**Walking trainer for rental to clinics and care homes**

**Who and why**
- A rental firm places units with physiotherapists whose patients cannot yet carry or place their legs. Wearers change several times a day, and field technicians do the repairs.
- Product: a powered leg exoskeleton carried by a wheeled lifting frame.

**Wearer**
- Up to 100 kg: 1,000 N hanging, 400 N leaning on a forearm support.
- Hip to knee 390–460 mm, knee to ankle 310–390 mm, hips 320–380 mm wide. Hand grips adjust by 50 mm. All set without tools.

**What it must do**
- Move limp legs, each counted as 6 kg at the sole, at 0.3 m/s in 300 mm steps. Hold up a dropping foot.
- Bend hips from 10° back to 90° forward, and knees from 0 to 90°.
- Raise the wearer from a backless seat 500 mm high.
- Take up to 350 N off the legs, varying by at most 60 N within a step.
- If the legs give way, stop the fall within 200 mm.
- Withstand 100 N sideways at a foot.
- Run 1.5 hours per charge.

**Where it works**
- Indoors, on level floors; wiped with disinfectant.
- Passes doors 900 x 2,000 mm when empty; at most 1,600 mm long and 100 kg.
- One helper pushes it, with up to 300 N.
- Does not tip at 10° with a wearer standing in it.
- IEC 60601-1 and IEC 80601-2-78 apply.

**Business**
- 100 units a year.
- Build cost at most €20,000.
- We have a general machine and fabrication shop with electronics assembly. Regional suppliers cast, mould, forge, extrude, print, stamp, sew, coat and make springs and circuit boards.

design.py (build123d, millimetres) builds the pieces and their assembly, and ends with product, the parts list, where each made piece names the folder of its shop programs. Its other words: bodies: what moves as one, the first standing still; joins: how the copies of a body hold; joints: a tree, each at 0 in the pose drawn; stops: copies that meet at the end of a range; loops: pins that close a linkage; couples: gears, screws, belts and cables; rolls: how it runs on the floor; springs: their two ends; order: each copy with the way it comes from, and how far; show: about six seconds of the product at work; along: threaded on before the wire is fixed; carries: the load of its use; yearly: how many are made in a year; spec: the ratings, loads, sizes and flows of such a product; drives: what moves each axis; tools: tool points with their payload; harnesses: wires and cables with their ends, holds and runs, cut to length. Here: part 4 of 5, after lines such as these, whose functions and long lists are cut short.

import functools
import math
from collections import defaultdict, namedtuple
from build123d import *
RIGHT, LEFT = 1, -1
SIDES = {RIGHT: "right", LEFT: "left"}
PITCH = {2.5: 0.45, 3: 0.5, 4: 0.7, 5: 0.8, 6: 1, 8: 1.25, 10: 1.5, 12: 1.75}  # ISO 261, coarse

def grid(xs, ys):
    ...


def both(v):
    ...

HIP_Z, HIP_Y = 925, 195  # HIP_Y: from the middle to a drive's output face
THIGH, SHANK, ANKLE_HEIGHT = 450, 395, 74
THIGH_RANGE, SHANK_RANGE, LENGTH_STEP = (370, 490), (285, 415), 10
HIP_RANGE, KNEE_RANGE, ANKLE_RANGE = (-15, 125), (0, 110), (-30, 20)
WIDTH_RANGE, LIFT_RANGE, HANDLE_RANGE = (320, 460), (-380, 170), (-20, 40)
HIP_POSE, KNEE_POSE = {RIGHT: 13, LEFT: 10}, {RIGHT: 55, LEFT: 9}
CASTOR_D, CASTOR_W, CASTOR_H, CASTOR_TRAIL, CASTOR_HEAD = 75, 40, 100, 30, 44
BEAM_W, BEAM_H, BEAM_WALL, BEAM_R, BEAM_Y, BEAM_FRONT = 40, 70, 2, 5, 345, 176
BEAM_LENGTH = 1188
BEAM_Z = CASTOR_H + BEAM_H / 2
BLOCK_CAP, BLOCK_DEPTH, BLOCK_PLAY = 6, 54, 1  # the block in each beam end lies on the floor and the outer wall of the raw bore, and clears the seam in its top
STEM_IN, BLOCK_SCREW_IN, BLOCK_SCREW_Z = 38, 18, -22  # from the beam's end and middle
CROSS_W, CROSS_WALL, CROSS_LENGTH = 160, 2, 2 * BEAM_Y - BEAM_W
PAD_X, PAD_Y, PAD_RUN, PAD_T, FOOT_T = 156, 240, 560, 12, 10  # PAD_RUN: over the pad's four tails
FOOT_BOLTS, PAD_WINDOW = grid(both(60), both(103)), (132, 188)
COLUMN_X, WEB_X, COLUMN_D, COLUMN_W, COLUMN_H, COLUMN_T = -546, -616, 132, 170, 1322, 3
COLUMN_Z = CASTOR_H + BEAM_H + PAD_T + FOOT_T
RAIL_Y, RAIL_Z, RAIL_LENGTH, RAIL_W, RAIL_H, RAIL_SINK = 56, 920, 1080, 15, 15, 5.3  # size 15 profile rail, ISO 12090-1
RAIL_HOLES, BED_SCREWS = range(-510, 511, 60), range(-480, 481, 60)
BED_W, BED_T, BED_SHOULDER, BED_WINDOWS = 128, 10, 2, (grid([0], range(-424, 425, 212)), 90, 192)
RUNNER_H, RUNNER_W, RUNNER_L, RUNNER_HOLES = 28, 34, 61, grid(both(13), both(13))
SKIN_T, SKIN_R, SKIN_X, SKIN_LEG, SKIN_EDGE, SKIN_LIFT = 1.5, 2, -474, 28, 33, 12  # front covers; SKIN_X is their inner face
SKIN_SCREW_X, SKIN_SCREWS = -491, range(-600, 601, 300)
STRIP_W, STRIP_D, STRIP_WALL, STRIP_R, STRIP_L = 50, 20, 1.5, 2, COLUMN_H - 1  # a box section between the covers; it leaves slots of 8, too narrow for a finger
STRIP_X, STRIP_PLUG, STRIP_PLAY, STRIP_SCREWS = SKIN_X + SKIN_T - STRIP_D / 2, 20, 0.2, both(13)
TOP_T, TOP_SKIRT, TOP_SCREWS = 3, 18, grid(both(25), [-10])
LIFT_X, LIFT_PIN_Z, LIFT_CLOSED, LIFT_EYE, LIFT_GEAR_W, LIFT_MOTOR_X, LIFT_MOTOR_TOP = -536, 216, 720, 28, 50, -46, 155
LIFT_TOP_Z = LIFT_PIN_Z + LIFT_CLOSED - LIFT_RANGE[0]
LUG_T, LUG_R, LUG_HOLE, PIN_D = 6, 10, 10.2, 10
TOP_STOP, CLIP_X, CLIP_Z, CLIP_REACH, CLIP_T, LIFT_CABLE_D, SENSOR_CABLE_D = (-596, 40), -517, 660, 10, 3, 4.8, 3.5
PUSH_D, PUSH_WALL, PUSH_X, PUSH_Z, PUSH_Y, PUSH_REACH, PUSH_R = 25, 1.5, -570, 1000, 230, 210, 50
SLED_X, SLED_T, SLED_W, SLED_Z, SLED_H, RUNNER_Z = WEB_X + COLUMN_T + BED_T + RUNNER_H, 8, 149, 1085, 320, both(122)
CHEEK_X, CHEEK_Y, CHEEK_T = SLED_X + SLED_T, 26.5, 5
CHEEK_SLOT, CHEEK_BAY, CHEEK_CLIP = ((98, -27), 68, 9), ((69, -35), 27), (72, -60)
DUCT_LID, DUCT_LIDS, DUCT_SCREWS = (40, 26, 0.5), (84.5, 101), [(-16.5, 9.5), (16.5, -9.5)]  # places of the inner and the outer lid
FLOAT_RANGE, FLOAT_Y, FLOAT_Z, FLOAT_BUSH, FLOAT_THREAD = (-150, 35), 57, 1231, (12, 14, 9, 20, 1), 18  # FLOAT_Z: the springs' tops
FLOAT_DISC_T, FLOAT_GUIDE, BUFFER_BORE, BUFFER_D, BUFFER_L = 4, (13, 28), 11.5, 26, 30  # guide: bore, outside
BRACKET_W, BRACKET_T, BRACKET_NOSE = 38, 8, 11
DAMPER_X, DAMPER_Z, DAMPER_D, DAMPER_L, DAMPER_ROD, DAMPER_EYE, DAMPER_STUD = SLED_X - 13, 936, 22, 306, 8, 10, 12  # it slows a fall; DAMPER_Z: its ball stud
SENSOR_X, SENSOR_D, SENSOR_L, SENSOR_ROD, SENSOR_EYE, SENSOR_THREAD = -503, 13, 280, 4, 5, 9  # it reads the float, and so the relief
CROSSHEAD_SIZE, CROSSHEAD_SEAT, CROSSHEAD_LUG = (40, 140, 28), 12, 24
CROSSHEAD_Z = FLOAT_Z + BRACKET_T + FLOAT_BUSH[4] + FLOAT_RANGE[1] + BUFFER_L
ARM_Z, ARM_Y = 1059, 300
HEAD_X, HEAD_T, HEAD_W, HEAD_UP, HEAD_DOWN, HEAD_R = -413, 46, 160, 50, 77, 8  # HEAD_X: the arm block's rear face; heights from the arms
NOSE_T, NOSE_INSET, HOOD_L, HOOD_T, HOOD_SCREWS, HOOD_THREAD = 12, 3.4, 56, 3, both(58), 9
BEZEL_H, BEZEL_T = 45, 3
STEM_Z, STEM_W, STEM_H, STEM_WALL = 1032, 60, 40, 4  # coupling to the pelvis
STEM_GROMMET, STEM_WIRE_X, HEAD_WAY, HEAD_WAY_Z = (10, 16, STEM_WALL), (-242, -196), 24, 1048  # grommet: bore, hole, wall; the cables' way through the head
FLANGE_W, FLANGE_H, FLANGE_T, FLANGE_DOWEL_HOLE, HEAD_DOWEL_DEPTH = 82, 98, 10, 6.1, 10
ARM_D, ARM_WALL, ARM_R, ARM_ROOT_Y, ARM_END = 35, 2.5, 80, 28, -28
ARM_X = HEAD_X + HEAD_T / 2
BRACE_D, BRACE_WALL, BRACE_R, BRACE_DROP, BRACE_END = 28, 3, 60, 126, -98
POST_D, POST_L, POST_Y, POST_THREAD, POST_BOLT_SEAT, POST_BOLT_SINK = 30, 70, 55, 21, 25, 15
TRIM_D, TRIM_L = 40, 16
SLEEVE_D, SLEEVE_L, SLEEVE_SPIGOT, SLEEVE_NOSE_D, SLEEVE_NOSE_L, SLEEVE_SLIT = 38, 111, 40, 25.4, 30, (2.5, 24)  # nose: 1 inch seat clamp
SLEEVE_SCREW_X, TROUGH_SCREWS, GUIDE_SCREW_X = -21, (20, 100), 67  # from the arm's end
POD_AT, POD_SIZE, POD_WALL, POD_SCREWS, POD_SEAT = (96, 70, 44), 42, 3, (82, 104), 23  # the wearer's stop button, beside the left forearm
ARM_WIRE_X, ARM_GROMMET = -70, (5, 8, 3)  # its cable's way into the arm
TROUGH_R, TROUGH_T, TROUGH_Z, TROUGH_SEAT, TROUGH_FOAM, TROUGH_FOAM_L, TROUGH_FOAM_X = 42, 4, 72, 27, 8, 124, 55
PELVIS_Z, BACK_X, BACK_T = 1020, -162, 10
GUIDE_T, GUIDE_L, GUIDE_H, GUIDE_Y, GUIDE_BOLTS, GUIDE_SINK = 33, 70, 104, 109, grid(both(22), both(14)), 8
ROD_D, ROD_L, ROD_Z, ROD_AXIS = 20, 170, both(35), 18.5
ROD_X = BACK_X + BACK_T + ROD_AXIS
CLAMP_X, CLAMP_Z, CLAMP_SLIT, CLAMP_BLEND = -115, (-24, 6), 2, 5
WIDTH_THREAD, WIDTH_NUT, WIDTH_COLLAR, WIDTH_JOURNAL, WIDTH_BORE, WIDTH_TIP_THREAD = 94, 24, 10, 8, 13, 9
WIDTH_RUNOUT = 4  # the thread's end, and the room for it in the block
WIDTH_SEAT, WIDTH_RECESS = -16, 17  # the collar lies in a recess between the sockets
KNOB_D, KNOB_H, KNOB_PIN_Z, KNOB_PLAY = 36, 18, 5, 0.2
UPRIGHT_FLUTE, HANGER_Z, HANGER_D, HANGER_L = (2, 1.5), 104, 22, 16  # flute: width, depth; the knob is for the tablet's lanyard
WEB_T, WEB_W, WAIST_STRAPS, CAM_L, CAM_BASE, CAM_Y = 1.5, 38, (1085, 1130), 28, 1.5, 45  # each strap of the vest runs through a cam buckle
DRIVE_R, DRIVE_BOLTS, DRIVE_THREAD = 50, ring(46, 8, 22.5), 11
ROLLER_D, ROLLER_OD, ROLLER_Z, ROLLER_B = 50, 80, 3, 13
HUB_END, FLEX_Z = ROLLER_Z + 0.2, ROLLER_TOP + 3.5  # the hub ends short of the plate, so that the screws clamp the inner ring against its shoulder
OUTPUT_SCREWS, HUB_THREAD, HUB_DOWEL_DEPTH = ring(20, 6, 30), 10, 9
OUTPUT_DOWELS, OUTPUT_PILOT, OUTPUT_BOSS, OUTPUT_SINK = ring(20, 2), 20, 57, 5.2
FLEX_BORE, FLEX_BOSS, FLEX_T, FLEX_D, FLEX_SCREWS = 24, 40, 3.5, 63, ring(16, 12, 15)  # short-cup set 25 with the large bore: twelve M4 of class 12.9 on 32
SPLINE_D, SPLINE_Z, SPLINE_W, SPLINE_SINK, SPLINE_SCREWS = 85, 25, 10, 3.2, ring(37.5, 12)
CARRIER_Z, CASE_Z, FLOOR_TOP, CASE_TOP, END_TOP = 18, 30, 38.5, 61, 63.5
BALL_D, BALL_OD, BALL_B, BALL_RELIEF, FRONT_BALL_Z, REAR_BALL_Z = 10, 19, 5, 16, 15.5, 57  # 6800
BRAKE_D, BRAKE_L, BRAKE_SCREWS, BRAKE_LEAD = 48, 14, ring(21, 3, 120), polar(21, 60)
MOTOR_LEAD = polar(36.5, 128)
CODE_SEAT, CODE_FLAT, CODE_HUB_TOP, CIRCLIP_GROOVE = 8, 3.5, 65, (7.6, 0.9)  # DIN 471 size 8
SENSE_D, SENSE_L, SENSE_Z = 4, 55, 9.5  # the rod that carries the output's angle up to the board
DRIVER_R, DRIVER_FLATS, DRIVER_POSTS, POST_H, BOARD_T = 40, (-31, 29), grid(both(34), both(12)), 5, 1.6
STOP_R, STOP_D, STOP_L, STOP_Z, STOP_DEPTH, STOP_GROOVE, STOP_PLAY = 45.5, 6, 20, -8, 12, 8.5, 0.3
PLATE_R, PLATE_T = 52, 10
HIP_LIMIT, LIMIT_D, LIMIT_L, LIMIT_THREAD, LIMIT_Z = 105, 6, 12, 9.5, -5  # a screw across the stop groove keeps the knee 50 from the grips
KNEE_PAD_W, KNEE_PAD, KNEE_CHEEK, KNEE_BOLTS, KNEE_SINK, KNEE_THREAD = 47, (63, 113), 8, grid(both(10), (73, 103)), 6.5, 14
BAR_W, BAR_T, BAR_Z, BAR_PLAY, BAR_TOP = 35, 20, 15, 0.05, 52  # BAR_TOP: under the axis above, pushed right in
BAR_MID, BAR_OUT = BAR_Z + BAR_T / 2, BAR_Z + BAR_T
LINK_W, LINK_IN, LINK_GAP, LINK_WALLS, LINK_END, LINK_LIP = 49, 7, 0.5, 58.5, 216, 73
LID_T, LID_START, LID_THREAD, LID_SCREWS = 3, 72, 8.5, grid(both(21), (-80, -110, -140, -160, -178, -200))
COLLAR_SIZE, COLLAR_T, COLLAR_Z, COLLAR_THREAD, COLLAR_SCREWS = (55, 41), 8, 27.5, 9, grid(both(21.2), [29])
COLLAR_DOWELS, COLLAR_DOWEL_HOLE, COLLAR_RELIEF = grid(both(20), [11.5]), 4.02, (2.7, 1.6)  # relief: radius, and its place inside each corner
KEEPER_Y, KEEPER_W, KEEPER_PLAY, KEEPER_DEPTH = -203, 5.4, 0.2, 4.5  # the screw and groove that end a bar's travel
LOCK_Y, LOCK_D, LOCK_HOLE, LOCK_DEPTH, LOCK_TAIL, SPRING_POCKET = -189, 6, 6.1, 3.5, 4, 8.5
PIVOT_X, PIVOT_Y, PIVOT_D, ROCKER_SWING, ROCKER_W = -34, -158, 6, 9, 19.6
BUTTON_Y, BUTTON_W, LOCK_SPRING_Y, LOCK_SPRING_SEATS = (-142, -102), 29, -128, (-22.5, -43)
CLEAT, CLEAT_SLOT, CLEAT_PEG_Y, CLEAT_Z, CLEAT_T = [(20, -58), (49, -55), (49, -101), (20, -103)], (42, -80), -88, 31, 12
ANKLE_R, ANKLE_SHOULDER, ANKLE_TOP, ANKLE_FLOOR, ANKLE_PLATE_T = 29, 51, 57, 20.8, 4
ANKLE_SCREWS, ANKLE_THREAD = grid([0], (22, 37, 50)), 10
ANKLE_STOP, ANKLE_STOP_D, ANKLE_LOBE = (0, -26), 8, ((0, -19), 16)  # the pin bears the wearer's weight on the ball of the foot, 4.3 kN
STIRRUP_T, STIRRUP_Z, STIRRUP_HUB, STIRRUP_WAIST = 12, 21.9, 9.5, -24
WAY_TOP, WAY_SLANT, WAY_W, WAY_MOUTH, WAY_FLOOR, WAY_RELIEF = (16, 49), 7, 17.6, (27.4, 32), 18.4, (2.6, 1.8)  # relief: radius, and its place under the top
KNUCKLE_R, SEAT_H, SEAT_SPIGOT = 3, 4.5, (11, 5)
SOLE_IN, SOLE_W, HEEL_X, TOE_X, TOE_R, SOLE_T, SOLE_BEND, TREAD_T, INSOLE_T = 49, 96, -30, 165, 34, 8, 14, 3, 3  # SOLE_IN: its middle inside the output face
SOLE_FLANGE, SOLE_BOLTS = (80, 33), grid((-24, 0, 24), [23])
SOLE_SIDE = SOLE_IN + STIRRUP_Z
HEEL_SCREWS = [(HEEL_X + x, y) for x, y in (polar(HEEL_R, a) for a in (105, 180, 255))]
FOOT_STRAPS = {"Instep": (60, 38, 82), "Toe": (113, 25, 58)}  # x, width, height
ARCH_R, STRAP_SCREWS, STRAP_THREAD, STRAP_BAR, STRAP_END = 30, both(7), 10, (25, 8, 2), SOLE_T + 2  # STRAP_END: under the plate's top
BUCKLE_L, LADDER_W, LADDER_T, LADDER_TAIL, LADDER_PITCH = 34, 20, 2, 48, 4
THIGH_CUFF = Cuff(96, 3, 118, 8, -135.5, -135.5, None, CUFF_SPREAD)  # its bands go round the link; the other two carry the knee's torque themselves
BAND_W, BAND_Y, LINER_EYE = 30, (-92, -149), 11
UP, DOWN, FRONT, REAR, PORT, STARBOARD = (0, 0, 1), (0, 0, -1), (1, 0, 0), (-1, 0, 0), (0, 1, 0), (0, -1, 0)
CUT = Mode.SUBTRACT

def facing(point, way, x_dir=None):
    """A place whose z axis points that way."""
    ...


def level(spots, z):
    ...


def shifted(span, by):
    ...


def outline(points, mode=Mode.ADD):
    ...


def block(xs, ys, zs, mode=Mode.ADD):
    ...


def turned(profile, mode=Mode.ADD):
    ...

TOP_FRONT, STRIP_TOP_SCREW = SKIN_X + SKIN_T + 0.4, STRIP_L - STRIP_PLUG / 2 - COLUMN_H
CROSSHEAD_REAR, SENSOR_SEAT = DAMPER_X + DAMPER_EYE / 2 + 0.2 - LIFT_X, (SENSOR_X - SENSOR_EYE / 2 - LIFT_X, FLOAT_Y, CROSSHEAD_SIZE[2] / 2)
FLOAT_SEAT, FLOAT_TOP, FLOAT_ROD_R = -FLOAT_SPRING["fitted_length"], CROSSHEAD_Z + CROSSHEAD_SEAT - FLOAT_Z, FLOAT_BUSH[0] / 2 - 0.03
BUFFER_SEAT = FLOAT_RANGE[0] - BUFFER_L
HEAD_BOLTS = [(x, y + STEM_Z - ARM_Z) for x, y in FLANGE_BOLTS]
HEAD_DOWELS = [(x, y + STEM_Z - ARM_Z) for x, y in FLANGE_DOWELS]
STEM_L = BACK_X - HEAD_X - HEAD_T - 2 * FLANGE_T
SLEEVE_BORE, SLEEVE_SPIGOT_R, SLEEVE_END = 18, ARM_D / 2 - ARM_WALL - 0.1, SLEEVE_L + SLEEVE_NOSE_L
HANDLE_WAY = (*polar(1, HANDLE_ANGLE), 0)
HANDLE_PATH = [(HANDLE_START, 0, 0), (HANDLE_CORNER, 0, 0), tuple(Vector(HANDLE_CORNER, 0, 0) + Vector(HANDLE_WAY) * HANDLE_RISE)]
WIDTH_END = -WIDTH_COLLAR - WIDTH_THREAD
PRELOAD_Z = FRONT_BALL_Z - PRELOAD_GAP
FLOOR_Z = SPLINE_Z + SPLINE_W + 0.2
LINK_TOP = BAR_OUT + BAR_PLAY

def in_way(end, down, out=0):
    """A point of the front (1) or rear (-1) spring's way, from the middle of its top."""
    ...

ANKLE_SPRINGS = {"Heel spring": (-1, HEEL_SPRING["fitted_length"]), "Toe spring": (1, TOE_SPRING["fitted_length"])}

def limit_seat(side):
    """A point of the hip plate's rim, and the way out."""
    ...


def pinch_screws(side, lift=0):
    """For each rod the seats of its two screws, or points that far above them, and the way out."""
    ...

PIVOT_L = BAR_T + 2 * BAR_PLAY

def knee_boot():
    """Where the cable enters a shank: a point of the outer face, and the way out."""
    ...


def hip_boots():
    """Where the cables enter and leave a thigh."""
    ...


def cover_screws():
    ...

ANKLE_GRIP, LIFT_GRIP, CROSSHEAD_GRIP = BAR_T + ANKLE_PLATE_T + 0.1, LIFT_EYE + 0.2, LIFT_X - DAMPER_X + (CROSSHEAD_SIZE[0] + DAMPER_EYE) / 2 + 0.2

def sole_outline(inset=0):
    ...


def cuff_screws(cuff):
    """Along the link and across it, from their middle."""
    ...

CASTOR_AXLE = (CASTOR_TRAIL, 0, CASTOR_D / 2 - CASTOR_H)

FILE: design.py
def make_hanger_knob():
    with BuildPart() as knob:
        turned([(0, -6), (2.5, -6), (2.5, 0), (6, 0), (6, HANGER_L - 12), (HANGER_D / 2, HANGER_L - 12, 2), (HANGER_D / 2, HANGER_L, 4), (0, HANGER_L)])
    return knob.part


def make_ratchet_buckle():
    with BuildPart() as buckle:
        block(both(BUCKLE_L / 2), both(13), (0, 9))
        block(both(BUCKLE_L / 2), both(LADDER_W / 2 + 0.5), (LADDER_T, 9), CUT)
        with BuildSketch(Plane.XZ):
            outline([(-12, 4), (-4, 4), (22, 11), (22, 13), (-12, 11)])
        extrude(amount=LADDER_W / 2 + 0.5, both=True)
    return buckle.part


def make_insole():
    with BuildPart() as insole:
        extrude(sole_outline(9), INSOLE_T)
    return insole.part


# ---------------------------------------------------------------- Parts list

STEEL, STAINLESS, TURNING_STAINLESS = "mild steel S235", "stainless steel 304", "stainless steel 303"
AL5052, AL6061, AL7075 = "aluminium 5052-H32", "aluminium 6061-T6", "aluminium 7075-T6"
WHITE, BLACK, ANODISED, CLOTH = "white paint", "black plastic", "#1c1c1e anodised aluminium", "black fabric"


def made(material, finish, *names, **more):
    return {name: {"folder": name.lower().replace(" ", "_"), "material": material, "finish": finish, **more} for name in names}


def sold(name, material, finish, grams, **more):
    return {"bought": name, "material": material, "finish": finish, "grams": grams, **more}


def thread(d, start, end, male=False, pitch=None):
    return {"male": male, "d": d, "pitch": pitch or PITCH[d], "from": start, "to": end}


REDUCER = "strain wave reducer, short cup component set 25, 100 to 1, 47 N m"
MOTOR = "frameless torque motor 85 x 8, bore 51, 48 V 220 W, 0.7 N m at 5 A"
BRAKE = "thin spring-applied brake 48 x 14, 0.62 N m, 48 V 5 W"
ROLLER = "crossed roller bearing 50 x 80 x 13, split outer ring, lip seals on both sides, 20.9 kN"
CASTOR = "swivel castor 75 x 40 polyurethane on ball bearings, stem M12 x 25, brake, 200 kg"
RAIL = "profile rail 15, 1080 long, with two carriages, 11.4 kN"
ACTUATOR = "electric linear actuator 48 V 4 A, 3000 N, 20 mm/s, stroke 550, self-locking, with CAN controller, absolute position, end switches and hand winding"
DAMPER = "hydraulic damper 8/22, stroke 250, eye 10 and ball joint M8; in extension 50 N at 0.1 m/s, 450 N at 0.3 m/s, 1800 N at most; free in compression"
SENSOR = "linear potentiometer 13, stroke 225, 5 kilohm, conductive plastic, nose M12 x 1, with its cable"

pieces = {
    **made(STEEL, WHITE, "Base beam", "Cross member", "Base pad", "Column foot", "Column", "Foot lug", "Push handle", "Carriage plate", "Carriage cheek", "Carriage nose",
           "Coupling tube", "Coupling flange", "Arm", "Brace right", "Brace left", "Brace post"),
    **made(STEEL, WHITE, "Spring bracket", threads=[thread(12, (SENSOR_X - LIFT_X, 0, BRACKET_T), (SENSOR_X - LIFT_X, 0, 0), pitch=1)]),
    **made(AL5052, WHITE, "Column cover", "Box tray"),
    **made("aluminium 6063-T6", WHITE, "Column strip"),
    **made(AL5052, ANODISED, "Foot plate right", "Foot plate left", "Thigh cuff", "Knee cuff", "Shank cuff", "Cuff spacer"),
    **made(AL6061, WHITE, "Castor block", "Arm block"),
    **made(AL6061, ANODISED, "Handle sleeve", "Back plate", "Motor case", "End cap", "Ankle plate", "Lumbar post", "Lumbar plate", "Belt frame", "Pad plate", "Crosshead", "Loop bar"),
    **made(AL6061, ANODISED, "Guide block", threads=[thread(10, (GUIDE_L / 2 - WIDTH_RUNOUT, 0, ROD_AXIS), (GUIDE_L / 2 - WIDTH_NUT, 0, ROD_AXIS))]),
    **made(AL6061, "aluminium", "Back upright", "Sleeve collar", "Rail bed", "Strip foot"),
    **made(AL7075, ANODISED, "Link body", "Thigh bar", "Shank bar", "Stirrup", "Hip plate right", "Hip plate left", "Knee plate right", "Knee plate left", "Float rod"),
    **made(AL7075, "aluminium", "Output hub", "Spline carrier"),
    **made(TURNING_STAINLESS, "stainless steel", "Guide rod", "Lock pin", "Rocker pivot", "Ankle pin", "Lift pin", "Crosshead pin", "Rotor shaft", "Rotor cup"),
    **made(TURNING_STAINLESS, "stainless steel", "Width screw", threads=[thread(10, (0, 0, WIDTH_END), (0, 0, -WIDTH_COLLAR - WIDTH_RUNOUT), male=True)]),
    **made(STAINLESS, "stainless steel", "Guide lid", "Strap bar", "Spring disc", "Duct lid"),
    **made(STAINLESS, "polished stainless steel", "Handle"),
    **made("spring steel", "steel", "Lock spring", "Toe spring", "Heel spring", "Float spring"),
    **made("acetal (POM)", "white plastic", "Arm ferrule", "Spring guide"),
    **made("PA12", WHITE, "Thigh cover right", "Thigh cover left", "Shank cover right", "Shank cover left", "Box half right", "Box half left", "Head cover", "Column cap"),
    **made("PA12", "#dedad4 paint", "Drive cap"),
    **made("PA12", "#2f95d6 plastic", "Lock rocker"),
    **made("PA12", "#6b6257 plastic", "Box guard", "Box panel"),
    **made("PA12", BLACK, "Arm bezel", "Strap cleat", "Forearm trough", "Width knob", "Shoulder yoke", "Spine holder", "Battery cradle", "Heel cup", "Stop pod", "Spring seat"),
    **made("acrylic", "#17171a plastic", "Upper window", "Lower window"),
    **made("acrylic", "clear", "Lamp lens"),
    **made("foam", "black foam", "Battery pad", "Shell spine", "Lumbar cushion", "Pad cushion", "Forearm liner", "Thigh liner", "Knee liner", "Shank liner",
           "Loop pad right", "Loop pad left", "Hip cushion", "Heel pad"),
    **made("fabric", CLOTH, "Pelvic shell", "Waist belt", "Waist strap", "Buckle strap", "Shoulder strap", "Chest strap", "Back pad", "Leg loop right", "Leg loop left",
           "Thigh band", "Knee strap", "Shank strap", "Instep strap", "Toe strap"),
    **made("rubber", "black rubber", "Tread"),
    **made("FR4", "green", "Driver board", "Main board"),
    "Circular spline": sold(REDUCER, "cast iron", "grey steel", 150),
    "Flexspline": sold(REDUCER, "alloy steel", "bright steel", 40),
    "Wave generator": sold(REDUCER, "bearing steel", "bright steel", 90),
    "Motor stator": sold(MOTOR, "laminated steel and copper", "copper", 250),
    "Motor rotor": sold(MOTOR, "steel ring with neodymium magnets", "nickel", 85),
    "Brake body": sold(BRAKE, STEEL, "zinc steel", 110, threads=[thread(2.5, (x, y, REAR_BALL_Z), (x, y, REAR_BALL_Z - 6)) for x, y in BRAKE_SCREWS]),
    "Brake disc": sold(BRAKE, "steel hub with friction disc", "blackened steel", 15),
    "Output bearing outer": sold(ROLLER, "bearing steel", "ground steel", 157),
    "Output bearing inner": sold(ROLLER, "bearing steel", "ground steel", 113),
    "Shaft bearing outer": {"bought": "BEARING 6800"},
    "Shaft bearing inner": {"bought": "BEARING 6800"},
    "Shaft key": sold("parallel key DIN6885 A 3 x 3 x 22, steel C45", "steel C45", "steel", 1.5),
    "Shaft seal": sold("shaft seal 18 x 24 x 3, NBR", "rubber NBR", "black rubber", 1.3),
    "Code disc": sold("magnetic commutation disc 26, 10 pole pairs, hub bore 8 with flat", "ferrite on steel", "blackened steel", 6),
    "Circlip": sold("shaft circlip DIN 471 8 x 0.8, groove 7.6 x 0.9", "spring steel", "blackened steel", 0.2, flexible=True),
    "Wave washer": sold("wave spring washer 15.5 x 18.7 for bearing preload, free height 1.6, 100 N at 0.8", "spring steel", "blackened steel", 0.3, flexible=True),
    "Limit screw": sold("hardened stop screw M5 with ground shoulder, 6 by 12 long", "alloy steel", "blackened steel", 6.5, threads=[thread(5, (0, 0, -LIMIT_L), (0, 0, -LIMIT_L - LIMIT_THREAD), male=True)]),
    "Sense magnet": {"bought": "MAGNET 4x2"},  # magnetised across its diameter
    "Standoff": sold("male-female hexagon standoff M2.5 x 5 + 3.5, brass", "brass C360", "brass", 0.6, threads=[thread(2.5, (0, 0, 0), (0, 0, -3.5), male=True), thread(2.5, (0, 0, POST_H), (0, 0, POST_H - 4.2))]),
    "Stop pin": sold("hardened dowel pin 6 m6 x 20, steel, ISO 8734", "hardened steel, 60 HRC", "ground steel", 4.4),
    "Ankle stop pin": sold("hardened pin with head 14 by 3, shank 8 m6 by 24 long", "hardened steel, 60 HRC", "ground steel", 13),
    "Washer": sold("large washer 4.3 x 12 x 1, steel, ISO 7093", STEEL, "zinc steel", 0.8),
    "Insert": {"bought": "INSERT M5x8"},
    "E clip": {"bought": "DIN6799 8"},
    "Rod bush": sold("flanged plain bush 20 x 23 x 21.5, flange 30, plastic", "PA6", "grey plastic", 3.8),
    "Ankle bush": sold("flanged composite bush 10 x 12 x 7, flange 18", "steel, lined with bronze and PTFE", "grey steel", 2.5),
    "Motor lead bush": sold("insulating bush 7.5 x 9 x 4, nylon", "PA6", "white plastic", 0.1),
    "Brake lead bush": sold("insulating bush 4.2 x 6 x 6, nylon", "PA6", "white plastic", 0.1),
    "Cable boot": sold("snap-in strain relief grommet for cable 7.6, hole 11", "rubber EPDM", "black rubber", 1.2),
    "Grommet": sold("rubber grommet 10 x 16 for a 4 mm wall", "rubber EPDM", "black rubber", 1.6),
    "Battery pack": sold("lithium-ion battery pack 13S2P 21700, 48 V 10 Ah 25 A, with protection board and thermistor", "PVC sleeve", "blue plastic", 1950),
    "Power switch": sold("rotary on-off switch 12 mm with knob, 60 V 1 A", "PA6", BLACK, 14, threads=[thread(12, (0, 0, 0), (0, 0, -10), True, 1)]),
    "Push button": sold("panel push button 16 mm, momentary, 60 V 2 A", STAINLESS, "stainless steel", 16, threads=[thread(16, (0, 0, 0), (0, 0, -10), True, 1)]),
    "Stop button": sold("emergency stop button 16 mm, one-piece body, 30 mm head, twist release, normally closed, 3 A", "PA6", "red plastic", 17, threads=[thread(16, (0, 0, 0), (0, 0, -10), True, 1)]),
    "Charge socket": sold("circular panel socket GX12, 2 pins, 125 V 5 A", "zinc", "nickel", 8, threads=[thread(12, (0, 0, 0), (0, 0, -10), True, 1)]),
    "Small panel nut": sold("panel nut M12 x 1", "brass C360", "nickel", 2, threads=[thread(12, (0, 0, 0), (0, 0, 3), pitch=1)]),
    "Large panel nut": sold("panel nut M16 x 1", "brass C360", "nickel", 3, threads=[thread(16, (0, 0, 0), (0, 0, 3), pitch=1)]),
    "Castor head": sold(CASTOR, "zinc steel", "zinc steel", 69, threads=[thread(12, (0, 0, 0), (0, 0, 25), male=True)]),
    "Castor fork": sold(CASTOR, "zinc steel", "zinc steel", 220),
    "Castor wheel": sold(CASTOR, "polyurethane rubber", "grey", 155),
    "Lift rail": sold(RAIL, "bearing steel", "ground steel", 1560),
    "Rail runner": sold(RAIL, "bearing steel", "ground steel", 180, threads=[thread(4, (x, y, RUNNER_H), (x, y, RUNNER_H - 5)) for x, y in RUNNER_HOLES]),
    "Lift actuator": sold(ACTUATOR, "aluminium and zinc", "aluminium", 2240),
    "Lift rod": sold(ACTUATOR, "stainless steel", "chrome", 1300),
    "Float bush": sold("flanged composite bush 12 x 14 x 9, flange 20", "steel, lined with bronze and PTFE", "grey steel", 4),
    "Float buffer": sold("cellular polyurethane buffer 11.5 x 26 x 30, 400 N at 5 and 2 kN at 15", "polyurethane foam", "#d8c48a foam", 7),
    "Damper tube": sold(DAMPER, STEEL, "black paint", 290),
    "Damper rod": sold(DAMPER, "steel C45", "chrome", 160, threads=[thread(8, (SLED_X - DAMPER_X, 0, 0), (SLED_X - DAMPER_X + DAMPER_STUD, 0, 0), male=True)]),
    "Float sensor": sold(SENSOR, AL6061, ANODISED, 70, threads=[thread(12, (0, 0, 0), (0, 0, BRACKET_T), True, 1)]),
    "Sensor rod": sold(SENSOR, STAINLESS, "stainless steel", 29),
    "Cable clip": sold("P-clip 4.8 for an M4 screw, nylon", "PA6", BLACK, 0.6),
    "Sensor clip": sold("P-clip 3.5 for an M4 screw, nylon", "PA6", BLACK, 0.5),
    "Arm grommet": sold("rubber grommet 5 x 8 for a 3 mm wall", "rubber EPDM", "black rubber", 0.4),
    "Handle clamp": sold("quick-release clamp collar 25.4 with cam lever", AL6061, ANODISED, 45),
    "Grip": sold("closed rubber grip 18 x 29 x 115", "rubber", "black rubber", 52),
    "Cam buckle": sold("sew-on cam buckle for 38 mm webbing, glass-filled nylon, 1.5 kN", "PA6-GF30", BLACK, 12),
    "Harness buckle": sold("self-locking harness buckle with sliding bar for 38 mm webbing, forged steel, 15 kN", "alloy steel", "blackened steel", 68),
    "Press stud": sold("sew-on press stud 10, nylon", "PA6", "#c8c8cc plastic", 0.2),
    "Hanger knob": sold("mushroom knob 22 x 16 with stud M5 x 6", "PA6", BLACK, 7, threads=[thread(5, (0, 0, 0), (0, 0, -6), male=True)]),
    "Ratchet buckle": sold("ratchet buckle for foot straps, 26 wide", "PA6", "dark grey plastic", 14),
    "Instep ladder": sold("toothed ladder strap 20 x 180 for a ratchet buckle", "TPU", BLACK, 8),
    "Toe ladder": sold("toothed ladder strap 20 x 155 for a ratchet buckle", "TPU", BLACK, 7),
    "Insole": sold("self-contained wireless pressure insole", "TPU", "dark grey plastic", 60),
}


# ---------------------------------------------------------------- Places, in the order of assembly

places, bodies, joins, joints, stops, couples, loops, springs, drives = defaultdict(list), defaultdict(list), [], [], [], [], [], [], []
STANDARDS = {"Screw": "ISO4762 M", "Button screw": "ISO7380 M", "Countersunk screw": "ISO10642 M", "Tapping screw": "TAPPING ", "Dowel": "ISO2338 "}  # screws in metal are set with medium threadlocker


class Bench:
    """A frame of reference on one body. What is put there gets its place, its body and its step of the order."""

    def __init__(self, frame, body, steps):
        self.frame, self.body, self.steps = frame, body, steps

    def at(self, place=Location(), body=None):
        return Bench(self.frame * place, body or self.body, self.steps)

    def aside(self):
        return Bench(self.frame, self.body, [])

    def point(self, p):
        return [round(v, 3) for v in (self.frame * Pos(*p)).position]

    def way(self, v):
        return [round(c, 6) for c in (self.frame * Pos(*v)).position - self.frame.position]

    def copy(self, name, place=Location(), body=None):
        places[name].append(self.frame * place)
        bodies[body or self.body].append(f"{name}-{len(places[name])}")
        return f"{name}-{len(places[name])}"

    def step(self, copies, way=UP, travel=80, path=None, **how):
        motion = {"path": [self.way(v) for v in path]} if path else {} if how.keys() & {"in_place", "along"} else {"from": self.way(way), "travel": travel}
        self.steps.append({"put": list(copies), **motion, **how})
        return copies

    def put(self, name, *spots, body=None, join=None, **how):
        copies = self.step([self.copy(name, spot, body) for spot in spots or [Location()]], **how)
        joins.extend([copy, *join] for copy in copies if join)
        return copies if len(copies) > 1 else copies[0]

    def fasten(self, kind, d, length, points, way=UP, **how):
        size = f"{STANDARDS[kind]}{d}x{length}"
        name = f"{kind} {size.split()[1]}"
        pieces[name] = {"bought": size}
        return self.put(name, *[facing(p, way) for p in points], way=way, travel=length + 2, **how)

    def fit(self, name, group, **how):
        self.steps.append({"group": name, "steps": group.steps})
        self.step(["@" + name], **how)

    def joint(self, name, kind, on, point=(0, 0, 0), axis=UP, **more):
        """The body that it moves has the same name."""
        joints.append({"name": name, "type": kind, "on": on, "moves": name, "at": self.point(point), "axis": self.way(axis), **more})

    def stop(self, joint, ends, one, other):
        stops.extend({"joint": joint, "at": end, "between": [one, other]} for end in ends)


def across(x, y, z):
    """For what stands across the machine: its z points forward, its y up."""
    return facing((x, y, z), FRONT, PORT)


def alongside(x, y, z, side=RIGHT):
    """For what stands along the machine: its z points out to that side, its y up."""
    return facing((x, y, z), (0, -side, 0), (side, 0, 0))


def handed(side, z):
    """On the left, a piece that is the same on both its faces is turned over about its middle plane."""
    return Location() if side == RIGHT else Pos(0, 0, 2 * z) * Rot(0, 180, 0)


def fit_base(floor):
    cross = floor.put("Cross member", alongside(COLUMN_X, 0, BEAM_Z))
    for side in SIDES:
        floor.put("Base beam", across(BEAM_FRONT - BEAM_LENGTH / 2, -side * BEAM_Y, BEAM_Z), way=(0, -side, 0), join=(cross, "weld"))
    floor.put("Base pad", Pos(COLUMN_X, 0, CASTOR_H + BEAM_H), join=(cross, "weld"))
    wheels = []
    for side in SIDES:
        for end, out, x in (("front", 1, BEAM_FRONT), ("rear", -1, BEAM_FRONT - BEAM_LENGTH)):
            y, swivel, wheel = -side * (BEAM_Y + BLOCK_PLAY / 2), f"{SIDES[side]} {end} swivel", f"{SIDES[side]} {end} wheel"
            floor.put("Castor block", facing((x, y, BEAM_Z), (-out, 0, 0), (0, -out, 0)), way=(out, 0, 0))
            floor.fasten("Button screw", 6, 16, [(x - out * BLOCK_SCREW_IN, -side * (BEAM_Y + BEAM_W / 2), BEAM_Z + BLOCK_SCREW_Z)], (0, -side, 0))
            castor = floor.at(Pos(x - out * STEM_IN, y, CASTOR_H) * Rot(0, 0, 180))
            tyre = castor.copy("Castor wheel", facing(CASTOR_AXLE, PORT), wheel)
            castor.step([castor.copy("Castor head"), castor.copy("Castor fork", body=swivel), tyre], DOWN, 30)
            castor.joint(swivel, "hinge", "frame")
            castor.joint(wheel, "hinge", swivel, CASTOR_AXLE, STARBOARD)
            wheels.append([wheel, tyre])
    floor.put("Heel pad", across(COLUMN_X + CROSS_W / 2, 0, BEAM_Z), way=FRONT, join=(cross, "glue"))
    return wheels


def fit_pin(bench, name, z, eye, grip, way, clip_from):
    """Through an eye of that width on the actuator's axis, that way."""
    head = Vector(LIFT_X, 0, z) - Vector(way) * eye / 2
    bench.put(name, facing(head, way), way=tuple(-Vector(way)), travel=grip + 6)
    bench.put("E clip", facing(head + Vector(way) * grip, way, -Vector(clip_from)), way=clip_from, travel=15)


def fit_panel_unit(bench, name, d, point, way, wall):
    unit = bench.at(facing(point, way))
    copy = unit.put(name, travel=30)
    unit.put("Large panel nut" if d == 16 else "Small panel nut", Pos(0, 0, -wall - 3), way=DOWN, travel=25)
    return copy


def fit_duct(sled, side, clip):
    t = DUCT_LID[2]
    for x, y, out in zip(DUCT_LIDS, (CHEEK_Y, CHEEK_Y + CHEEK_T), (side, -side)):
        lid = sled.at(Pos(CHEEK_X + x, -side * y, ARM_Z + CHEEK_SLOT[0][1]))
        lid.put("Duct lid", alongside(0, max(out * t, 0), 0), way=(0, out, 0), travel=20)
        lid.fasten("Button screw", 3, 5, [(a, out * t, b) for a, b in DUCT_SCREWS], (0, out, 0))
    seat = sled.at(cheek_clip(side))
    from_below = [(0, 0, 10), (0, side * 100, 0), (-100, 0, 0)]
    seat.put(clip, path=from_below)
    seat.fasten("Button screw", 4, 8, [(0, 0, CLIP_T)])


def cheek_clip(side):
    return facing((CHEEK_X + CHEEK_CLIP[0], -side * (CHEEK_Y + CHEEK_T), ARM_Z + CHEEK_CLIP[1]), (0, -side, 0), REAR)


def fit_carriage(sled):
    weld = sled.aside()
    plate = weld.put("Carriage plate", across(SLED_X, 0, SLED_Z))
    brackets = weld.put("Spring bracket", *[Pos(LIFT_X, y, FLOAT_Z) for y in both(FLOAT_Y)], way=FRONT, join=(plate, "weld"))
    cheeks = weld.put("Carriage cheek", *[alongside(CHEEK_X, y, ARM_Z) for y in (-CHEEK_Y, CHEEK_Y + CHEEK_T)], way=FRONT, join=(plate, "weld"))
    nose = weld.put("Carriage nose", across(HEAD_X - NOSE_T, 0, ARM_Z), way=FRONT)
    joins.extend([nose, cheek, "weld"] for cheek in cheeks)
    for y, bracket in zip(both(FLOAT_Y), brackets):
        weld.put("Float bush", Pos(LIFT_X, y, FLOAT_Z + BRACKET_T), join=(bracket, "press"))
    weld.step([weld.copy("Damper rod", Pos(DAMPER_X, 0, DAMPER_Z)), weld.copy("Damper tube", Pos(DAMPER_X, 0, LIFT_TOP_Z), "lift")], REAR, 20)
    fit_duct(weld, RIGHT, "Cable clip")
    sled.fit("carriage", weld, way=FRONT, travel=130)
    sled.fasten("Screw", 4, 12, [(CHEEK_X, y + a, SLED_Z + z + b) for y, z in grid(both(RAIL_Y), RUNNER_Z) for a, b in RUNNER_HOLES], FRONT)


def fit_lift(floor):
    """The actuator with its crosshead, the springs on which the carriage floats, and the sensor beside them."""
    lift, sled = floor.at(body="lift"), floor.at(body="float")
    ram = lift.step([floor.copy("Lift actuator", Pos(LIFT_X, 0, LIFT_PIN_Z)), lift.copy("Lift rod", Pos(LIFT_X, 0, LIFT_TOP_Z))], path=[(83, 0, 0), (0, 1, 0), (0, 0, COLUMN_H + 20)])
    fit_pin(floor, "Lift pin", LIFT_PIN_Z, LIFT_EYE, LIFT_GRIP, PORT, FRONT)
    group = lift.aside()
    crosshead = group.put("Crosshead", Pos(LIFT_X, 0, CROSSHEAD_Z))
    upper = group.put("Float buffer", *[Pos(LIFT_X, y, CROSSHEAD_Z - BUFFER_L) for y in both(FLOAT_Y)], way=DOWN, join=(crosshead, "glue"))
    lift.fit("crosshead", group, travel=300)
    fit_pin(lift, "Crosshead pin", LIFT_TOP_Z, CROSSHEAD_SIZE[0], CROSSHEAD_GRIP, REAR, UP)
    lower = []
    for side in SIDES:  # each rod stands on a prop while the carriage's own weight closes its spring
        group = lift.at(Pos(LIFT_X, -side * FLOAT_Y, FLOAT_Z)).aside()
        rod = group.put("Float rod")
        group.put("Spring disc", Pos(0, 0, FLOAT_SEAT - FLOAT_DISC_T), way=DOWN)
        group.fasten("Button screw", 8, 20, [(0, 0, FLOAT_SEAT - FLOAT_DISC_T)], DOWN)
        group.put("Spring guide", travel=FLOAT_TOP - FLOAT_SEAT)
        lower.append(group.put("Float buffer", Pos(0, 0, BUFFER_SEAT), travel=FLOAT_TOP - BUFFER_SEAT, join=(rod, "press")))
        spring = group.put("Float spring", Pos(0, 0, FLOAT_SEAT), travel=FLOAT_TOP - FLOAT_SEAT)
        springs.append({"copy": spring, "from": ["lift", group.point((0, 0, FLOAT_SEAT))], "to": ["float", group.point((0, 0, 0))]})
        lift.fit(f"{SIDES[side]} float rod", group, path=[(0, 0, -FLOAT_TOP - 5), (0, -side * 3, 0), (80, 0, 0), (0, -side * COLUMN_W, 0)])
    lift.fasten("Button screw", 8, 30, [(LIFT_X, y, CROSSHEAD_Z + CROSSHEAD_SIZE[2]) for y in both(FLOAT_Y)])
    fit_duct(sled, LEFT, "Sensor clip")
    eye = lift.at(Pos(SENSOR_X, FLOAT_Y, CROSSHEAD_Z + SENSOR_SEAT[2]))
    sled.step([sled.copy("Float sensor", Pos(SENSOR_X, FLOAT_Y, FLOAT_Z)), eye.copy("Sensor rod")], path=[(0, 0, -FLOAT_TOP - 10), (50, 0, 0), (0, COLUMN_W, 0)])
    eye.fasten("Button screw", 4, 12, [(SENSOR_EYE / 2, 0, 0)], FRONT)
    floor.joint("lift", "slide", "frame", (LIFT_X, 0, LIFT_PIN_Z + LIFT_CLOSED - 100), range=LIFT_RANGE)
    floor.joint("float", "slide", "lift", (LIFT_X, -FLOAT_Y, FLOAT_Z + BRACKET_T / 2), range=FLOAT_RANGE, after={"lift": -FLOAT_RANGE[0]})
    floor.stop("float", FLOAT_RANGE[:1], "Spring bracket-1", lower[0])
    floor.stop("float", FLOAT_RANGE[1:], "Float bush-1", upper[0])
    drives.append({"joint": "lift", "by": ram, "rated": 3000, "peak": 3000, "speed": 20, "brake": True})


def fit_column(floor):
    weld = floor.aside()
    foot = weld.put("Column foot", Pos(COLUMN_X, 0, COLUMN_Z - FOOT_T))
    weld.put("Foot lug", alongside(LIFT_X, LUG_T / 2, LIFT_PIN_Z), join=(foot, "weld"))
    column = weld.put("Column", Pos(WEB_X, 0, COLUMN_Z), join=(foot, "weld"))
    weld.put("Push handle", Pos(PUSH_X, 0, PUSH_Z), way=REAR, join=(column, "weld"))
    floor.fit("column", weld)
    floor.fasten("Screw", 10, 20, [(COLUMN_X + x, y, COLUMN_Z) for x, y in FOOT_BOLTS])
    bed = floor.at(across(WEB_X + COLUMN_T, 0, RAIL_Z))
    bed.put("Rail bed", travel=150)
    bed.fasten("Button screw", 5, 12, level(grid(both(RAIL_Y), BED_SCREWS), -COLUMN_T), DOWN)
    for y in both(RAIL_Y):
        rail = bed.at(Pos(y, 0, BED_T))
        rail.put("Lift rail", travel=150)
        rail.fasten("Screw", 4, 18, level(grid([0], RAIL_HOLES), RAIL_H - RAIL_SINK))
        rail.put("Rail runner", *[Pos(0, SLED_Z + z - RAIL_Z) for z in RUNNER_Z], body="float", way=PORT, travel=RAIL_LENGTH / 2)
    clip = floor.at(alongside(CLIP_X, COLUMN_W / 2 - COLUMN_T, CLIP_Z))
    clip.put("Cable clip", path=[(0, 0, 10), (80, 0, 0)])
    clip.fasten("Button screw", 4, 6, [(0, 0, CLIP_T)], path=[(0, 0, 15), (80, 0, 0)])
    fit_carriage(floor.at(body="float"))
    fit_lift(floor)


def close_column(floor):
    strip = floor.at(Pos(STRIP_X, 0, COLUMN_Z))
    strip.put("Strip foot", way=FRONT)
    strip.fasten("Screw", 4, 25, [(0, y, STRIP_PLUG) for y in STRIP_SCREWS])
    strip.put("Column strip", Pos(0, 0, STRIP_L / 2), travel=COLUMN_H + 10)
    strip.fasten("Button screw", 4, 10, [(STRIP_D / 2, 0, STRIP_PLUG / 2)], FRONT)
    middle = COLUMN_Z + (COLUMN_H + SKIN_LIFT) / 2
    for side in SIDES:
        floor.put("Column cover", facing((SKIN_X, side * COLUMN_W / 2, middle), (0, 0, side), FRONT), way=(0, side, 0))
        floor.fasten("Button screw", 4, 6, [(SKIN_SCREW_X, side * (COLUMN_W / 2 + SKIN_T), middle + z) for z in SKIN_SCREWS], (0, side, 0))
    group = floor.aside()
    group.put("Column cap", Pos(WEB_X, 0, COLUMN_Z + COLUMN_H))
    button = fit_panel_unit(group, "Stop button", 16, (*TOP_STOP, COLUMN_Z + COLUMN_H + TOP_T), UP, TOP_T)
    floor.fit("column cap", group)
    floor.fasten("Button screw", 4, 8, [(WEB_X - TOP_T, y, COLUMN_Z + COLUMN_H + z) for y, z in TOP_SCREWS], REAR)
    floor.fasten("Tapping screw", 3.5, 19, [(TOP_FRONT + TOP_T, 0, COLUMN_Z + COLUMN_H + STRIP_TOP_SCREW)], FRONT)
    return button


def fit_head(lift):
    head = lift.at(across(HEAD_X, 0, ARM_Z))
    head.put("Head cover")
    head.fasten("Button screw", 4, 10, [(x, -HEAD_DOWN, -NOSE_T / 2) for x in HOOD_SCREWS], STARBOARD)
    arm_block = head.put("Arm block")
    head.fasten("Dowel", 6, 16, level(HEAD_DOWELS, HEAD_T - 8), join=(arm_block, "press"))
    weld = lift.at(across(HEAD_X + HEAD_T, 0, STEM_Z)).aside()
    tube = weld.put("Coupling tube", Pos(0, 0, FLANGE_T + STEM_L / 2))
    weld.put("Coupling flange", way=DOWN, join=(tube, "weld"))
    weld.put("Coupling flange", Pos(0, 0, FLANGE_T + STEM_L), join=(tube, "weld"))
    head.fit("coupling", weld)
    head.fasten("Screw", 8, 70, level(HEAD_BOLTS, HEAD_T + FLANGE_T))
    lift.put("Grommet", *[facing((x, STEM_W / 2, STEM_Z), STARBOARD) for x in STEM_WIRE_X], way=PORT, travel=15, join=(tube, "snap"))

def fit_arm(lift, side):
    out, name, low = (0, -side, 0), SIDES[side], ARM_Z - BRACE_DROP
    weld = lift.aside()
    arm = weld.put("Arm", facing((ARM_X, -side * ARM_ROOT_Y, ARM_Z), (0, 0, -side), FRONT))
    stay = weld.put(f"Brace {name}", Pos(ARM_X, -side * POST_Y, low), way=DOWN, join=(arm, "weld"))
    weld.put("Brace post", Pos(ARM_X, -side * POST_Y, ARM_Z - HEAD_DOWN - POST_L), way=(0, side, 0), join=(stay, "weld"))
    weld.put("Arm bezel", alongside(ARM_X, -side * (HEAD_W / 2 - BEZEL_T), ARM_Z, side), way=(0, side, 0), join=("Arm block-1", "glue"))
    lift.fit(f"{name} arm", weld, way=out)
    lift.fasten("Screw", 8, 120, [(ARM_X, -side * POST_Y, ARM_Z + POST_BOLT_SEAT)])
    end = lift.at(Pos(ARM_END, -side * ARM_Y, ARM_Z))
    end.put("Arm grommet", facing((ARM_WIRE_X, side * ARM_D / 2, 0), out), way=(0, side, 0), travel=10, join=(arm, "snap"))
    end.put("Arm ferrule", across(-TRIM_L, 0, 0), way=FRONT)
    sleeve = end.put("Handle sleeve", across(0, 0, 0), way=FRONT)
    for way in (UP, DOWN):
        end.fasten("Button screw", 5, 8, [(SLEEVE_SCREW_X, 0, way[2] * ARM_D / 2)], way)
    end.put("Handle clamp", facing((SLEEVE_END - 8, 0, 0), (-side, 0, 0), out), way=FRONT, join=(sleeve, "clamp"))
    reach = f"{name} handle"
    handle = end.put("Handle", alongside(0, 0, 0), body=reach, way=FRONT, travel=150)
    keeper = end.fasten("Button screw", 5, 12, [(GUIDE_SCREW_X, -side * SLEEVE_D / 2, 0)], out)
    end.at(alongside(0, 0, 0), reach).put("Grip", facing(HANDLE_PATH[2], HANDLE_WAY), way=HANDLE_WAY, travel=120, join=(handle, "glue"))
    end.joint(reach, "slide", lift.body, (GUIDE_SCREW_X, 0, 0), FRONT, range=HANDLE_RANGE, holds_by=[sleeve, handle])
    end.stop(reach, HANDLE_RANGE, handle, keeper)
    trough = end.put("Forearm trough")
    end.fasten("Button screw", 5, 16, [(x, 0, TROUGH_SEAT) for x in TROUGH_SCREWS])
    end.put("Forearm liner", across(TROUGH_FOAM_X, 0, TROUGH_Z), join=(trough, "glue"))


def fit_wearers_stop(end):
    group = end.aside()
    group.put("Stop pod")
    button = fit_panel_unit(group, "Stop button", 16, POD_AT, UP, POD_WALL)
    end.fit("stop pod", group, way=PORT)
    end.fasten("Button screw", 5, 12, [(x, POD_SEAT, 0) for x in POD_SCREWS], PORT, path=[(0, 90, 0)])
    return button


LIMIT_OUT = 360 * math.ceil((LIMIT_L + LIMIT_THREAD) / PITCH[5])


def hip_frame(side):
    return alongside(0, -side * HIP_Y, HIP_Z, side)


def fit_hip_plate(lift, side):
    name = SIDES[side]
    width, screw = f"{name} width", f"{name} width screw"
    guide = lift.at(facing((BACK_X + BACK_T, -side * GUIDE_Y, PELVIS_Z), FRONT, (0, -side, 0)))
    group = guide.aside()
    housing = group.put("Guide block")
    for end in SIDES:
        group.put("Rod bush", *[facing((end * GUIDE_L / 2, y, ROD_AXIS), (end, 0, 0)) for y in ROD_Z], way=(end, 0, 0), join=(housing, "press"))
    guide.fit(f"{name} guide", group)
    guide.fasten("Screw", 6, 35, level(GUIDE_BOLTS, GUIDE_T - GUIDE_SINK))
    hip = lift.at(hip_frame(side), width)
    group, x, y = hip.aside(), side * ROD_X, PELVIS_Z - HIP_Z
    plate = group.put(f"Hip plate {name}")
    group.put("Guide rod", *[Pos(x, y + z, CLAMP_Z[1] - ROD_L) for z in ROD_Z], way=DOWN, join=(plate, "clamp"))
    for seats, out in pinch_screws(side):
        group.fasten("Screw", 6, 30, seats, out)
    spindle = group.put("Width screw", Pos(x, y, WIDTH_SEAT), body=screw, way=DOWN)
    knob = group.at(Pos(x, y, CLAMP_Z[1] + KNOB_PLAY), screw)
    knob.put("Width knob")
    knob.fasten("Dowel", 3, 16, [(-8, 0, KNOB_PIN_Z)], FRONT, join=(spindle, "press"))
    rim, way = limit_seat(side)
    group.put("Limit screw", facing(rim, way), body=f"{name} limit screw", way=way, travel=25)
    hip.joint(f"{name} limit screw", "screw", width, rim, way, pitch=PITCH[5], range=[0, LIMIT_OUT], comes_out=True)  # only for deep bends, with the hands off the grips
    hip.fit(f"{name} hip plate", group, travel=ROD_L)
    tip = WIDTH_END + WIDTH_SEAT - 1
    keeper = hip.put("Washer", Pos(x, y, tip), body=screw, way=DOWN, travel=20)
    hip.fasten("Button screw", 4, 8, [(x, y, tip)], DOWN, body=screw)
    travel = shifted([w / 2 for w in WIDTH_RANGE], HIP_Y - PLATE_T)
    for end, piece in zip(travel, (spindle, keeper)):
        hip.stop(width, [end], piece, housing)
    hip.joint(width, "slide", lift.body, (x, y, GUIDE_Y - HIP_Y), range=travel, holds_by=[spindle, housing])  # the thread locks itself
    hip.joint(screw, "hinge", width, (x, y, -PLATE_T / 2))
    couples.append({"follows": screw, "drive": width, "ratio": 360 / PITCH[10], "between": [spindle, housing]})
    return plate


def fit_drive(link, output, rotor):
    """Builds a drive into its link body, from the output bearing up to the board."""
    housing = link.put("Link body")
    stop_pin = link.put("Stop pin", Pos(0, -STOP_R, STOP_Z), way=DOWN, travel=STOP_L, join=(housing, "press"))
    inner = output.copy("Output bearing inner", Pos(0, 0, ROLLER_Z))
    link.step([link.copy("Output bearing outer", Pos(0, 0, ROLLER_Z)), inner])
    motor = link.at(body=rotor)
    hub = output.put("Output hub", join=(inner, "press"))
    output.fasten("Dowel", 5, 16, level(OUTPUT_DOWELS, ROLLER_Z + 8), DOWN, join=(hub, "press"))
    rod = output.fasten("Dowel", SENSE_D, SENSE_L, [(0, 0, SENSE_Z)], join=(hub, "press"))
    output.put("Wave washer", Pos(0, 0, PRELOAD_Z))
    flexspline = output.put("Flexspline")
    output.fasten("Screw", 4, 12, level(FLEX_SCREWS, FLEX_Z + FLEX_T))
    link.put("Spline carrier")
    link.put("Circular spline")
    link.fasten("Screw", 3, 12, level(SPLINE_SCREWS, SPLINE_Z + SPLINE_W - SPLINE_SINK))
    group = motor.aside()
    shaft = group.put("Rotor shaft")
    front = group.step([output.copy("Shaft bearing outer", Pos(0, 0, FRONT_BALL_Z)), motor.copy("Shaft bearing inner", Pos(0, 0, FRONT_BALL_Z))], DOWN)
    group.put("Shaft key", way=FRONT)
    wave = group.put("Wave generator")
    link.fit(rotor, group)
    case = link.put("Motor case")
    link.put("Shaft seal", Pos(0, 0, FLOOR_Z), join=(case, "press"))
    stator = link.put("Motor stator", join=(case, "glue"))
    cup = motor.put("Rotor cup")
    magnets = motor.put("Motor rotor", join=(cup, "glue"))
    group = link.aside()  # end cap, bearing and brake go on and come off as one
    cap = group.put("End cap")
    rear = group.step([link.copy("Shaft bearing outer", Pos(0, 0, REAR_BALL_Z)), motor.copy("Shaft bearing inner", Pos(0, 0, REAR_BALL_Z))], DOWN)
    joins.extend([[front[1], shaft, "press"], [rear[0], cap, "press"]])
    for name, spot in (("Motor lead bush", MOTOR_LEAD), ("Brake lead bush", BRAKE_LEAD)):
        group.put(name, Pos(*spot, END_TOP), join=(cap, "glue"))
    brake = group.step([link.copy("Brake body"), motor.copy("Brake disc")], DOWN)[0]
    group.fasten("Screw", 2.5, 10, level(BRAKE_SCREWS, END_TOP))
    link.fit(f"{link.body} brake", group)
    link.fasten("Screw", 4, 55, level(DRIVE_BOLTS, END_TOP))
    motor.put("Code disc")
    motor.put("Circlip", Pos(0, 0, CODE_HUB_TOP), join=(shaft, "snap"))
    output.put("Sense magnet", Pos(0, 0, SENSE_Z + SENSE_L), join=(rod, "glue"))
    link.put("Standoff", *[Pos(x, y, END_TOP) for x, y in DRIVER_POSTS])
    board = link.put("Driver board", Pos(0, 0, END_TOP + POST_H))
    link.fasten("Button screw", 2.5, 5, level(DRIVER_POSTS, END_TOP + POST_H + BOARD_T))
    couples.append({"follows": rotor, "drive": link.body, "ratio": 100, "between": [wave, flexspline], "unit": True})
    drives.append({"joint": link.body, "by": [stator, magnets], "rated": 47, "peak": 91, "speed": 178, "brake": True})
    return dict(bench=link, housing=housing, stop_pin=stop_pin, stator=stator, brake=brake, board=board)


def fit_length_lock(link, side, name, housing, bar, travel):
    """Lid, keeper screw, rocker and pin, round a bar that already lies in its guide."""
    length, rocker, pin = f"{name} length", f"{name} rocker", f"{name} lock pin"
    keeper = link.fasten("Screw", 5, 12, [(0, KEEPER_Y, LINK_IN)], DOWN)
    lock = link.at(handed(side, BAR_MID) * Pos(0, 0, BAR_MID))
    seats = [(x, LOCK_SPRING_Y, 0) for x in LOCK_SPRING_SEATS]
    spring = lock.put("Lock spring", facing(seats[0], REAR), way=REAR)
    group = lock.aside()
    lever = group.put("Lock rocker", body=rocker)
    inner = group.aside()
    bolt = inner.put("Lock pin", facing((LOCK_DEPTH - BAR_W / 2, LOCK_Y, 0), REAR, UP), body=pin)
    inner.fasten("Dowel", 2.5, 16, [(PIVOT_X, LOCK_Y, -8)], body=pin, join=(bolt, "press"))
    group.fit(pin, inner, way=STARBOARD, travel=20)
    Bench(link.frame, link.body, group.steps).put("Rocker pivot", Pos(side * PIVOT_X, PIVOT_Y, LINK_TOP - PIVOT_L), way=DOWN)
    lock.fit(rocker, group, way=REAR, travel=40)
    link.put("Guide lid", Pos(0, 0, LINK_TOP) * handed(side, LID_T / 2))
    link.fasten("Button screw", 3, 10, level(LID_SCREWS + [(side * PIVOT_X, PIVOT_Y)], LINK_TOP + LID_T))
    lock.joint(rocker, "hinge", link.body, (PIVOT_X, PIVOT_Y, 0), DOWN, range=[0, ROCKER_SWING])
    lock.joint(pin, "slide", link.body, (-LINK_W / 2, LOCK_Y, 0), REAR, range=[0, round((PIVOT_Y - LOCK_Y) * math.tan(math.radians(ROCKER_SWING)), 2)])
    lock.joint(length, "slide", link.body, (0, LOCK_Y, 0), STARBOARD, range=travel, after={"lift": LIFT_RANGE[1], rocker: ROCKER_SWING}, holds_by=[bolt, bar])  # locks every 10 only
    loops.append({"between": [rocker, pin], "type": "slot", "at": lock.point((PIVOT_X, LOCK_Y, 0)), "axis": lock.way(UP), "along": lock.way(PORT)})
    springs.append({"copy": spring, "from": [link.body, lock.point(seats[0])], "to": [rocker, lock.point(seats[1])]})
    lock.stop(rocker, [ROCKER_SWING], lever, housing)
    lock.stop(length, travel, bar, keeper)


def fit_link(above, side, joint, part, swing, drawn, lengths, angles, plate):
    """A drive with its link, bar and cover, screwed to the plate above. Gives the drive and the bench at the bar's lower end."""
    name, sense = f"{SIDES[side]} {part}", side if joint == "hip" else -side
    body, rotor = f"{SIDES[side]} {joint}", f"{SIDES[side]} {joint} rotor"
    link = above.at(Rot(0, 0, sense * swing), body).aside()
    freed = {"after": {f"{SIDES[side]} limit screw": LIMIT_OUT}} if joint == "hip" else {}
    link.joint(body, "hinge", above.body, (0, 0, ROLLER_Z + ROLLER_B / 2), (0, 0, sense), range=shifted(angles, swing), **freed)
    link.joint(rotor, "hinge", body, (0, 0, REAR_BALL_Z + BALL_B / 2), (0, 0, sense))
    drive = fit_drive(link, Bench(above.frame, above.body, link.steps), rotor)
    link.stop(body, shifted(angles, swing), drive["stop_pin"], plate)
    group = link.aside()
    bar = group.put(f"{part.title()} bar", Pos(0, -drawn), body=f"{name} length")
    group.put("Sleeve collar", facing((0, -LINK_END, 0), STARBOARD, FRONT), way=PORT, travel=LINK_END)
    link.fit(f"{name} bar", group)
    link.fasten("Dowel", 4, 16, [(x, COLLAR_T - LINK_END, z) for x, z in COLLAR_DOWELS], STARBOARD, join=(drive["housing"], "press"))
    link.fasten("Button screw", 3, 16, [(x, -LINK_END - COLLAR_T, z) for x, z in COLLAR_SCREWS], STARBOARD)
    fit_length_lock(link, side, name, drive["housing"], bar, shifted(lengths, drawn))
    cover = link.put(f"{part.title()} cover {SIDES[side]}", travel=100)
    for (x, y, z), way in cover_screws():
        link.fasten("Button screw", 3, 8, [(side * x, y, z)], (side * way[0], 0, 0))
    if joint == "knee":
        link.put("Strap cleat", handed(side, CLEAT_Z), way=(side, 0, 0), join=(cover, "glue"))
    drive["boots"] = []
    for (x, y, z), (a, b, _) in hip_boots() if joint == "hip" else [knee_boot()]:
        boot = link.at(facing((side * x, y, z), (side * a, b, 0)))
        drive["boots"].append((boot.put("Cable boot", travel=10, join=(cover, "snap")), boot))
    above.fit(name, link, travel=20)
    above.fasten("Screw", 5, 16, level(OUTPUT_SCREWS, OUTPUT_SINK - PLATE_T), DOWN, path=[(0, 0, -25), (side * 400, 0, 0)])
    drive.update(bench=Bench(link.frame, body, above.steps), cover=cover, bar=bar, side=side)
    return drive, drive["bench"].at(Pos(0, -drawn), f"{name} length")


def fit_foot(shank, side, bar):
    body = f"{SIDES[side]} ankle"
    ankle = shank.at(handed(side, STIRRUP_Z + STIRRUP_T / 2) * Pos(0, 0, STIRRUP_Z), body)
    group = ankle.aside()
    stirrup = group.put("Stirrup")
    for z, way in ((0, DOWN), (STIRRUP_T, UP)):
        group.put("Ankle bush", facing((0, 0, z), way), way=way, join=(stirrup, "press"))
    shank.fit(f"{SIDES[side]} stirrup", group, travel=30)
    for name, (end, length) in ANKLE_SPRINGS.items():
        high, low, knuckle = (Vector(*in_way(side * end, down), (WAY_FLOOR + BAR_OUT) / 2) for down in (0, length, length + SEAT_H))
        group = shank.aside()
        group.put("Spring seat", facing(knuckle, high - low, (high - low).cross(Vector(UP))), body=body)
        spring = group.put(name, facing(high, low - high), way=tuple((high - low).normalized()), travel=10)
        shank.fit(f"{SIDES[side]} {name.lower()}", group, travel=20)
        springs.append({"copy": spring, "from": [shank.body, shank.point(high)], "to": [body, shank.point(low)]})
    face = BAR_OUT + ANKLE_PLATE_T
    shank.put("Ankle plate", Pos(0, 0, BAR_OUT), travel=20)
    shank.fasten("Button screw", 5, 12, level(ANKLE_SCREWS, face))
    stop_pin = shank.put("Ankle stop pin", Pos(*ANKLE_STOP, face), travel=30, join=(bar, "press"))
    shank.put("Ankle pin", facing((0, 0, face), DOWN), travel=35)
    shank.put("E clip", facing((0, 0, face - ANKLE_GRIP), DOWN, FRONT), way=REAR, travel=15)
    ankle.joint(body, "hinge", shank.body, (0, 0, STIRRUP_T / 2), range=ANKLE_RANGE, after={"lift": LIFT_RANGE[1]})
    ankle.stop(body, ANKLE_RANGE, stirrup, stop_pin)
    foot = shank.at(facing((0, -ANKLE_HEIGHT, -SOLE_IN), PORT, (side, 0, 0)), body)
    group = foot.aside()
    plate = group.put(f"Foot plate {SIDES[side]}")
    group.put("Heel cup")
    group.fasten("Tapping screw", 2.9, 13, level(HEEL_SCREWS, -SOLE_T), DOWN)
    group.put("Insole", join=(plate, "glue"))
    inboard, outboard = (0, side, 0), (0, -side, 0)
    for name, (x, _, height) in FOOT_STRAPS.items():
        strap = group.put(f"{name} strap", facing((x, 0, 0), (side, 0, 0), inboard), way=inboard)
        end = group.at(facing((x, side * (SOLE_W / 2 + WEB_T), -SOLE_T / 2), inboard, FRONT))
        end.put("Strap bar")
        end.fasten("Button screw", 4, 12, level(grid(STRAP_SCREWS, [0]), STRAP_BAR[2]))
        group.put("Ratchet buckle", Pos(x, 0, height + WEB_T) * Rot(0, 0, -side * 90), join=(strap, "sew"))
        group.put(f"{name} ladder", facing((x, 0, 0), (-side, 0, 0), outboard), way=outboard)
        eye = group.at(facing((x, -side * (SOLE_W / 2 + LADDER_T), -SOLE_T / 2), outboard))
        eye.put("Washer")
        eye.fasten("Button screw", 4, 10, [(0, 0, 1)])
    group.put("Tread", Pos(0, 0, -SOLE_T - TREAD_T), way=DOWN, join=(plate, "glue"))
    foot.fit(f"{SIDES[side]} foot", group, way=(0, side, 0), travel=30)
    foot.fasten("Button screw", 6, 20, [(x, -side * (SOLE_SIDE - SOLE_T), z) for x, z in SOLE_BOLTS], (0, side, 0))
    return {"on": plate, "at": foot.point((0, 0, 0))}


def fit_cuff(link, side, name, cuff, seat, screw, spacer=0):
    bench = link.at(facing((side * cuff.lead, cuff.y, seat - spacer - cuff.r - cuff.t), (0, side, 0), UP))
    middle = side * (cuff.screws - cuff.y)
    if spacer:
        bench.put("Cuff spacer", facing((cuff.r + cuff.t, -cuff.lead, middle), FRONT, UP), way=REAR, travel=15)
    shell = bench.put(f"{name} cuff", way=REAR, travel=15)
    bench.fasten("Button screw", 5, screw, [(cuff.r, y - cuff.lead, middle + z) for z, y in cuff_screws(cuff)], REAR, path=[(-cuff.r, 0, 0), (0, -2 * cuff.r, 0)])
    bench.put(f"{name} liner", way=REAR, travel=15, join=(shell, "glue"))
    strap, rows = ("Thigh band", BAND_Y) if cuff is THIGH_CUFF else (f"{name} strap", [cuff.strap])
    bench.put(strap, *[Pos(0, 0, side * (y - cuff.y)) for y in rows], in_place="wound", join=(shell, "glue"))  # the ring bears the load; the bond only keeps it in place


def fit_leg(lift, side, plate):
    pelvis = lift.at(hip_frame(side), f"{SIDES[side]} width")
    hip, thigh = fit_link(pelvis, side, "hip", "thigh", HIP_POSE[side], THIGH, THIGH_RANGE, HIP_RANGE, plate)
    plate = thigh.put(f"Knee plate {SIDES[side]}", way=DOWN, travel=30)
    thigh.fasten("Screw", 6, 25, level(KNEE_BOLTS, BAR_OUT - KNEE_SINK))
    knee, shank = fit_link(thigh, side, "knee", "shank", KNEE_POSE[side], SHANK, SHANK_RANGE, KNEE_RANGE, plate)
    return dict(hip=hip, knee=knee, thigh=thigh, sole=fit_foot(shank, side, knee["bar"]))
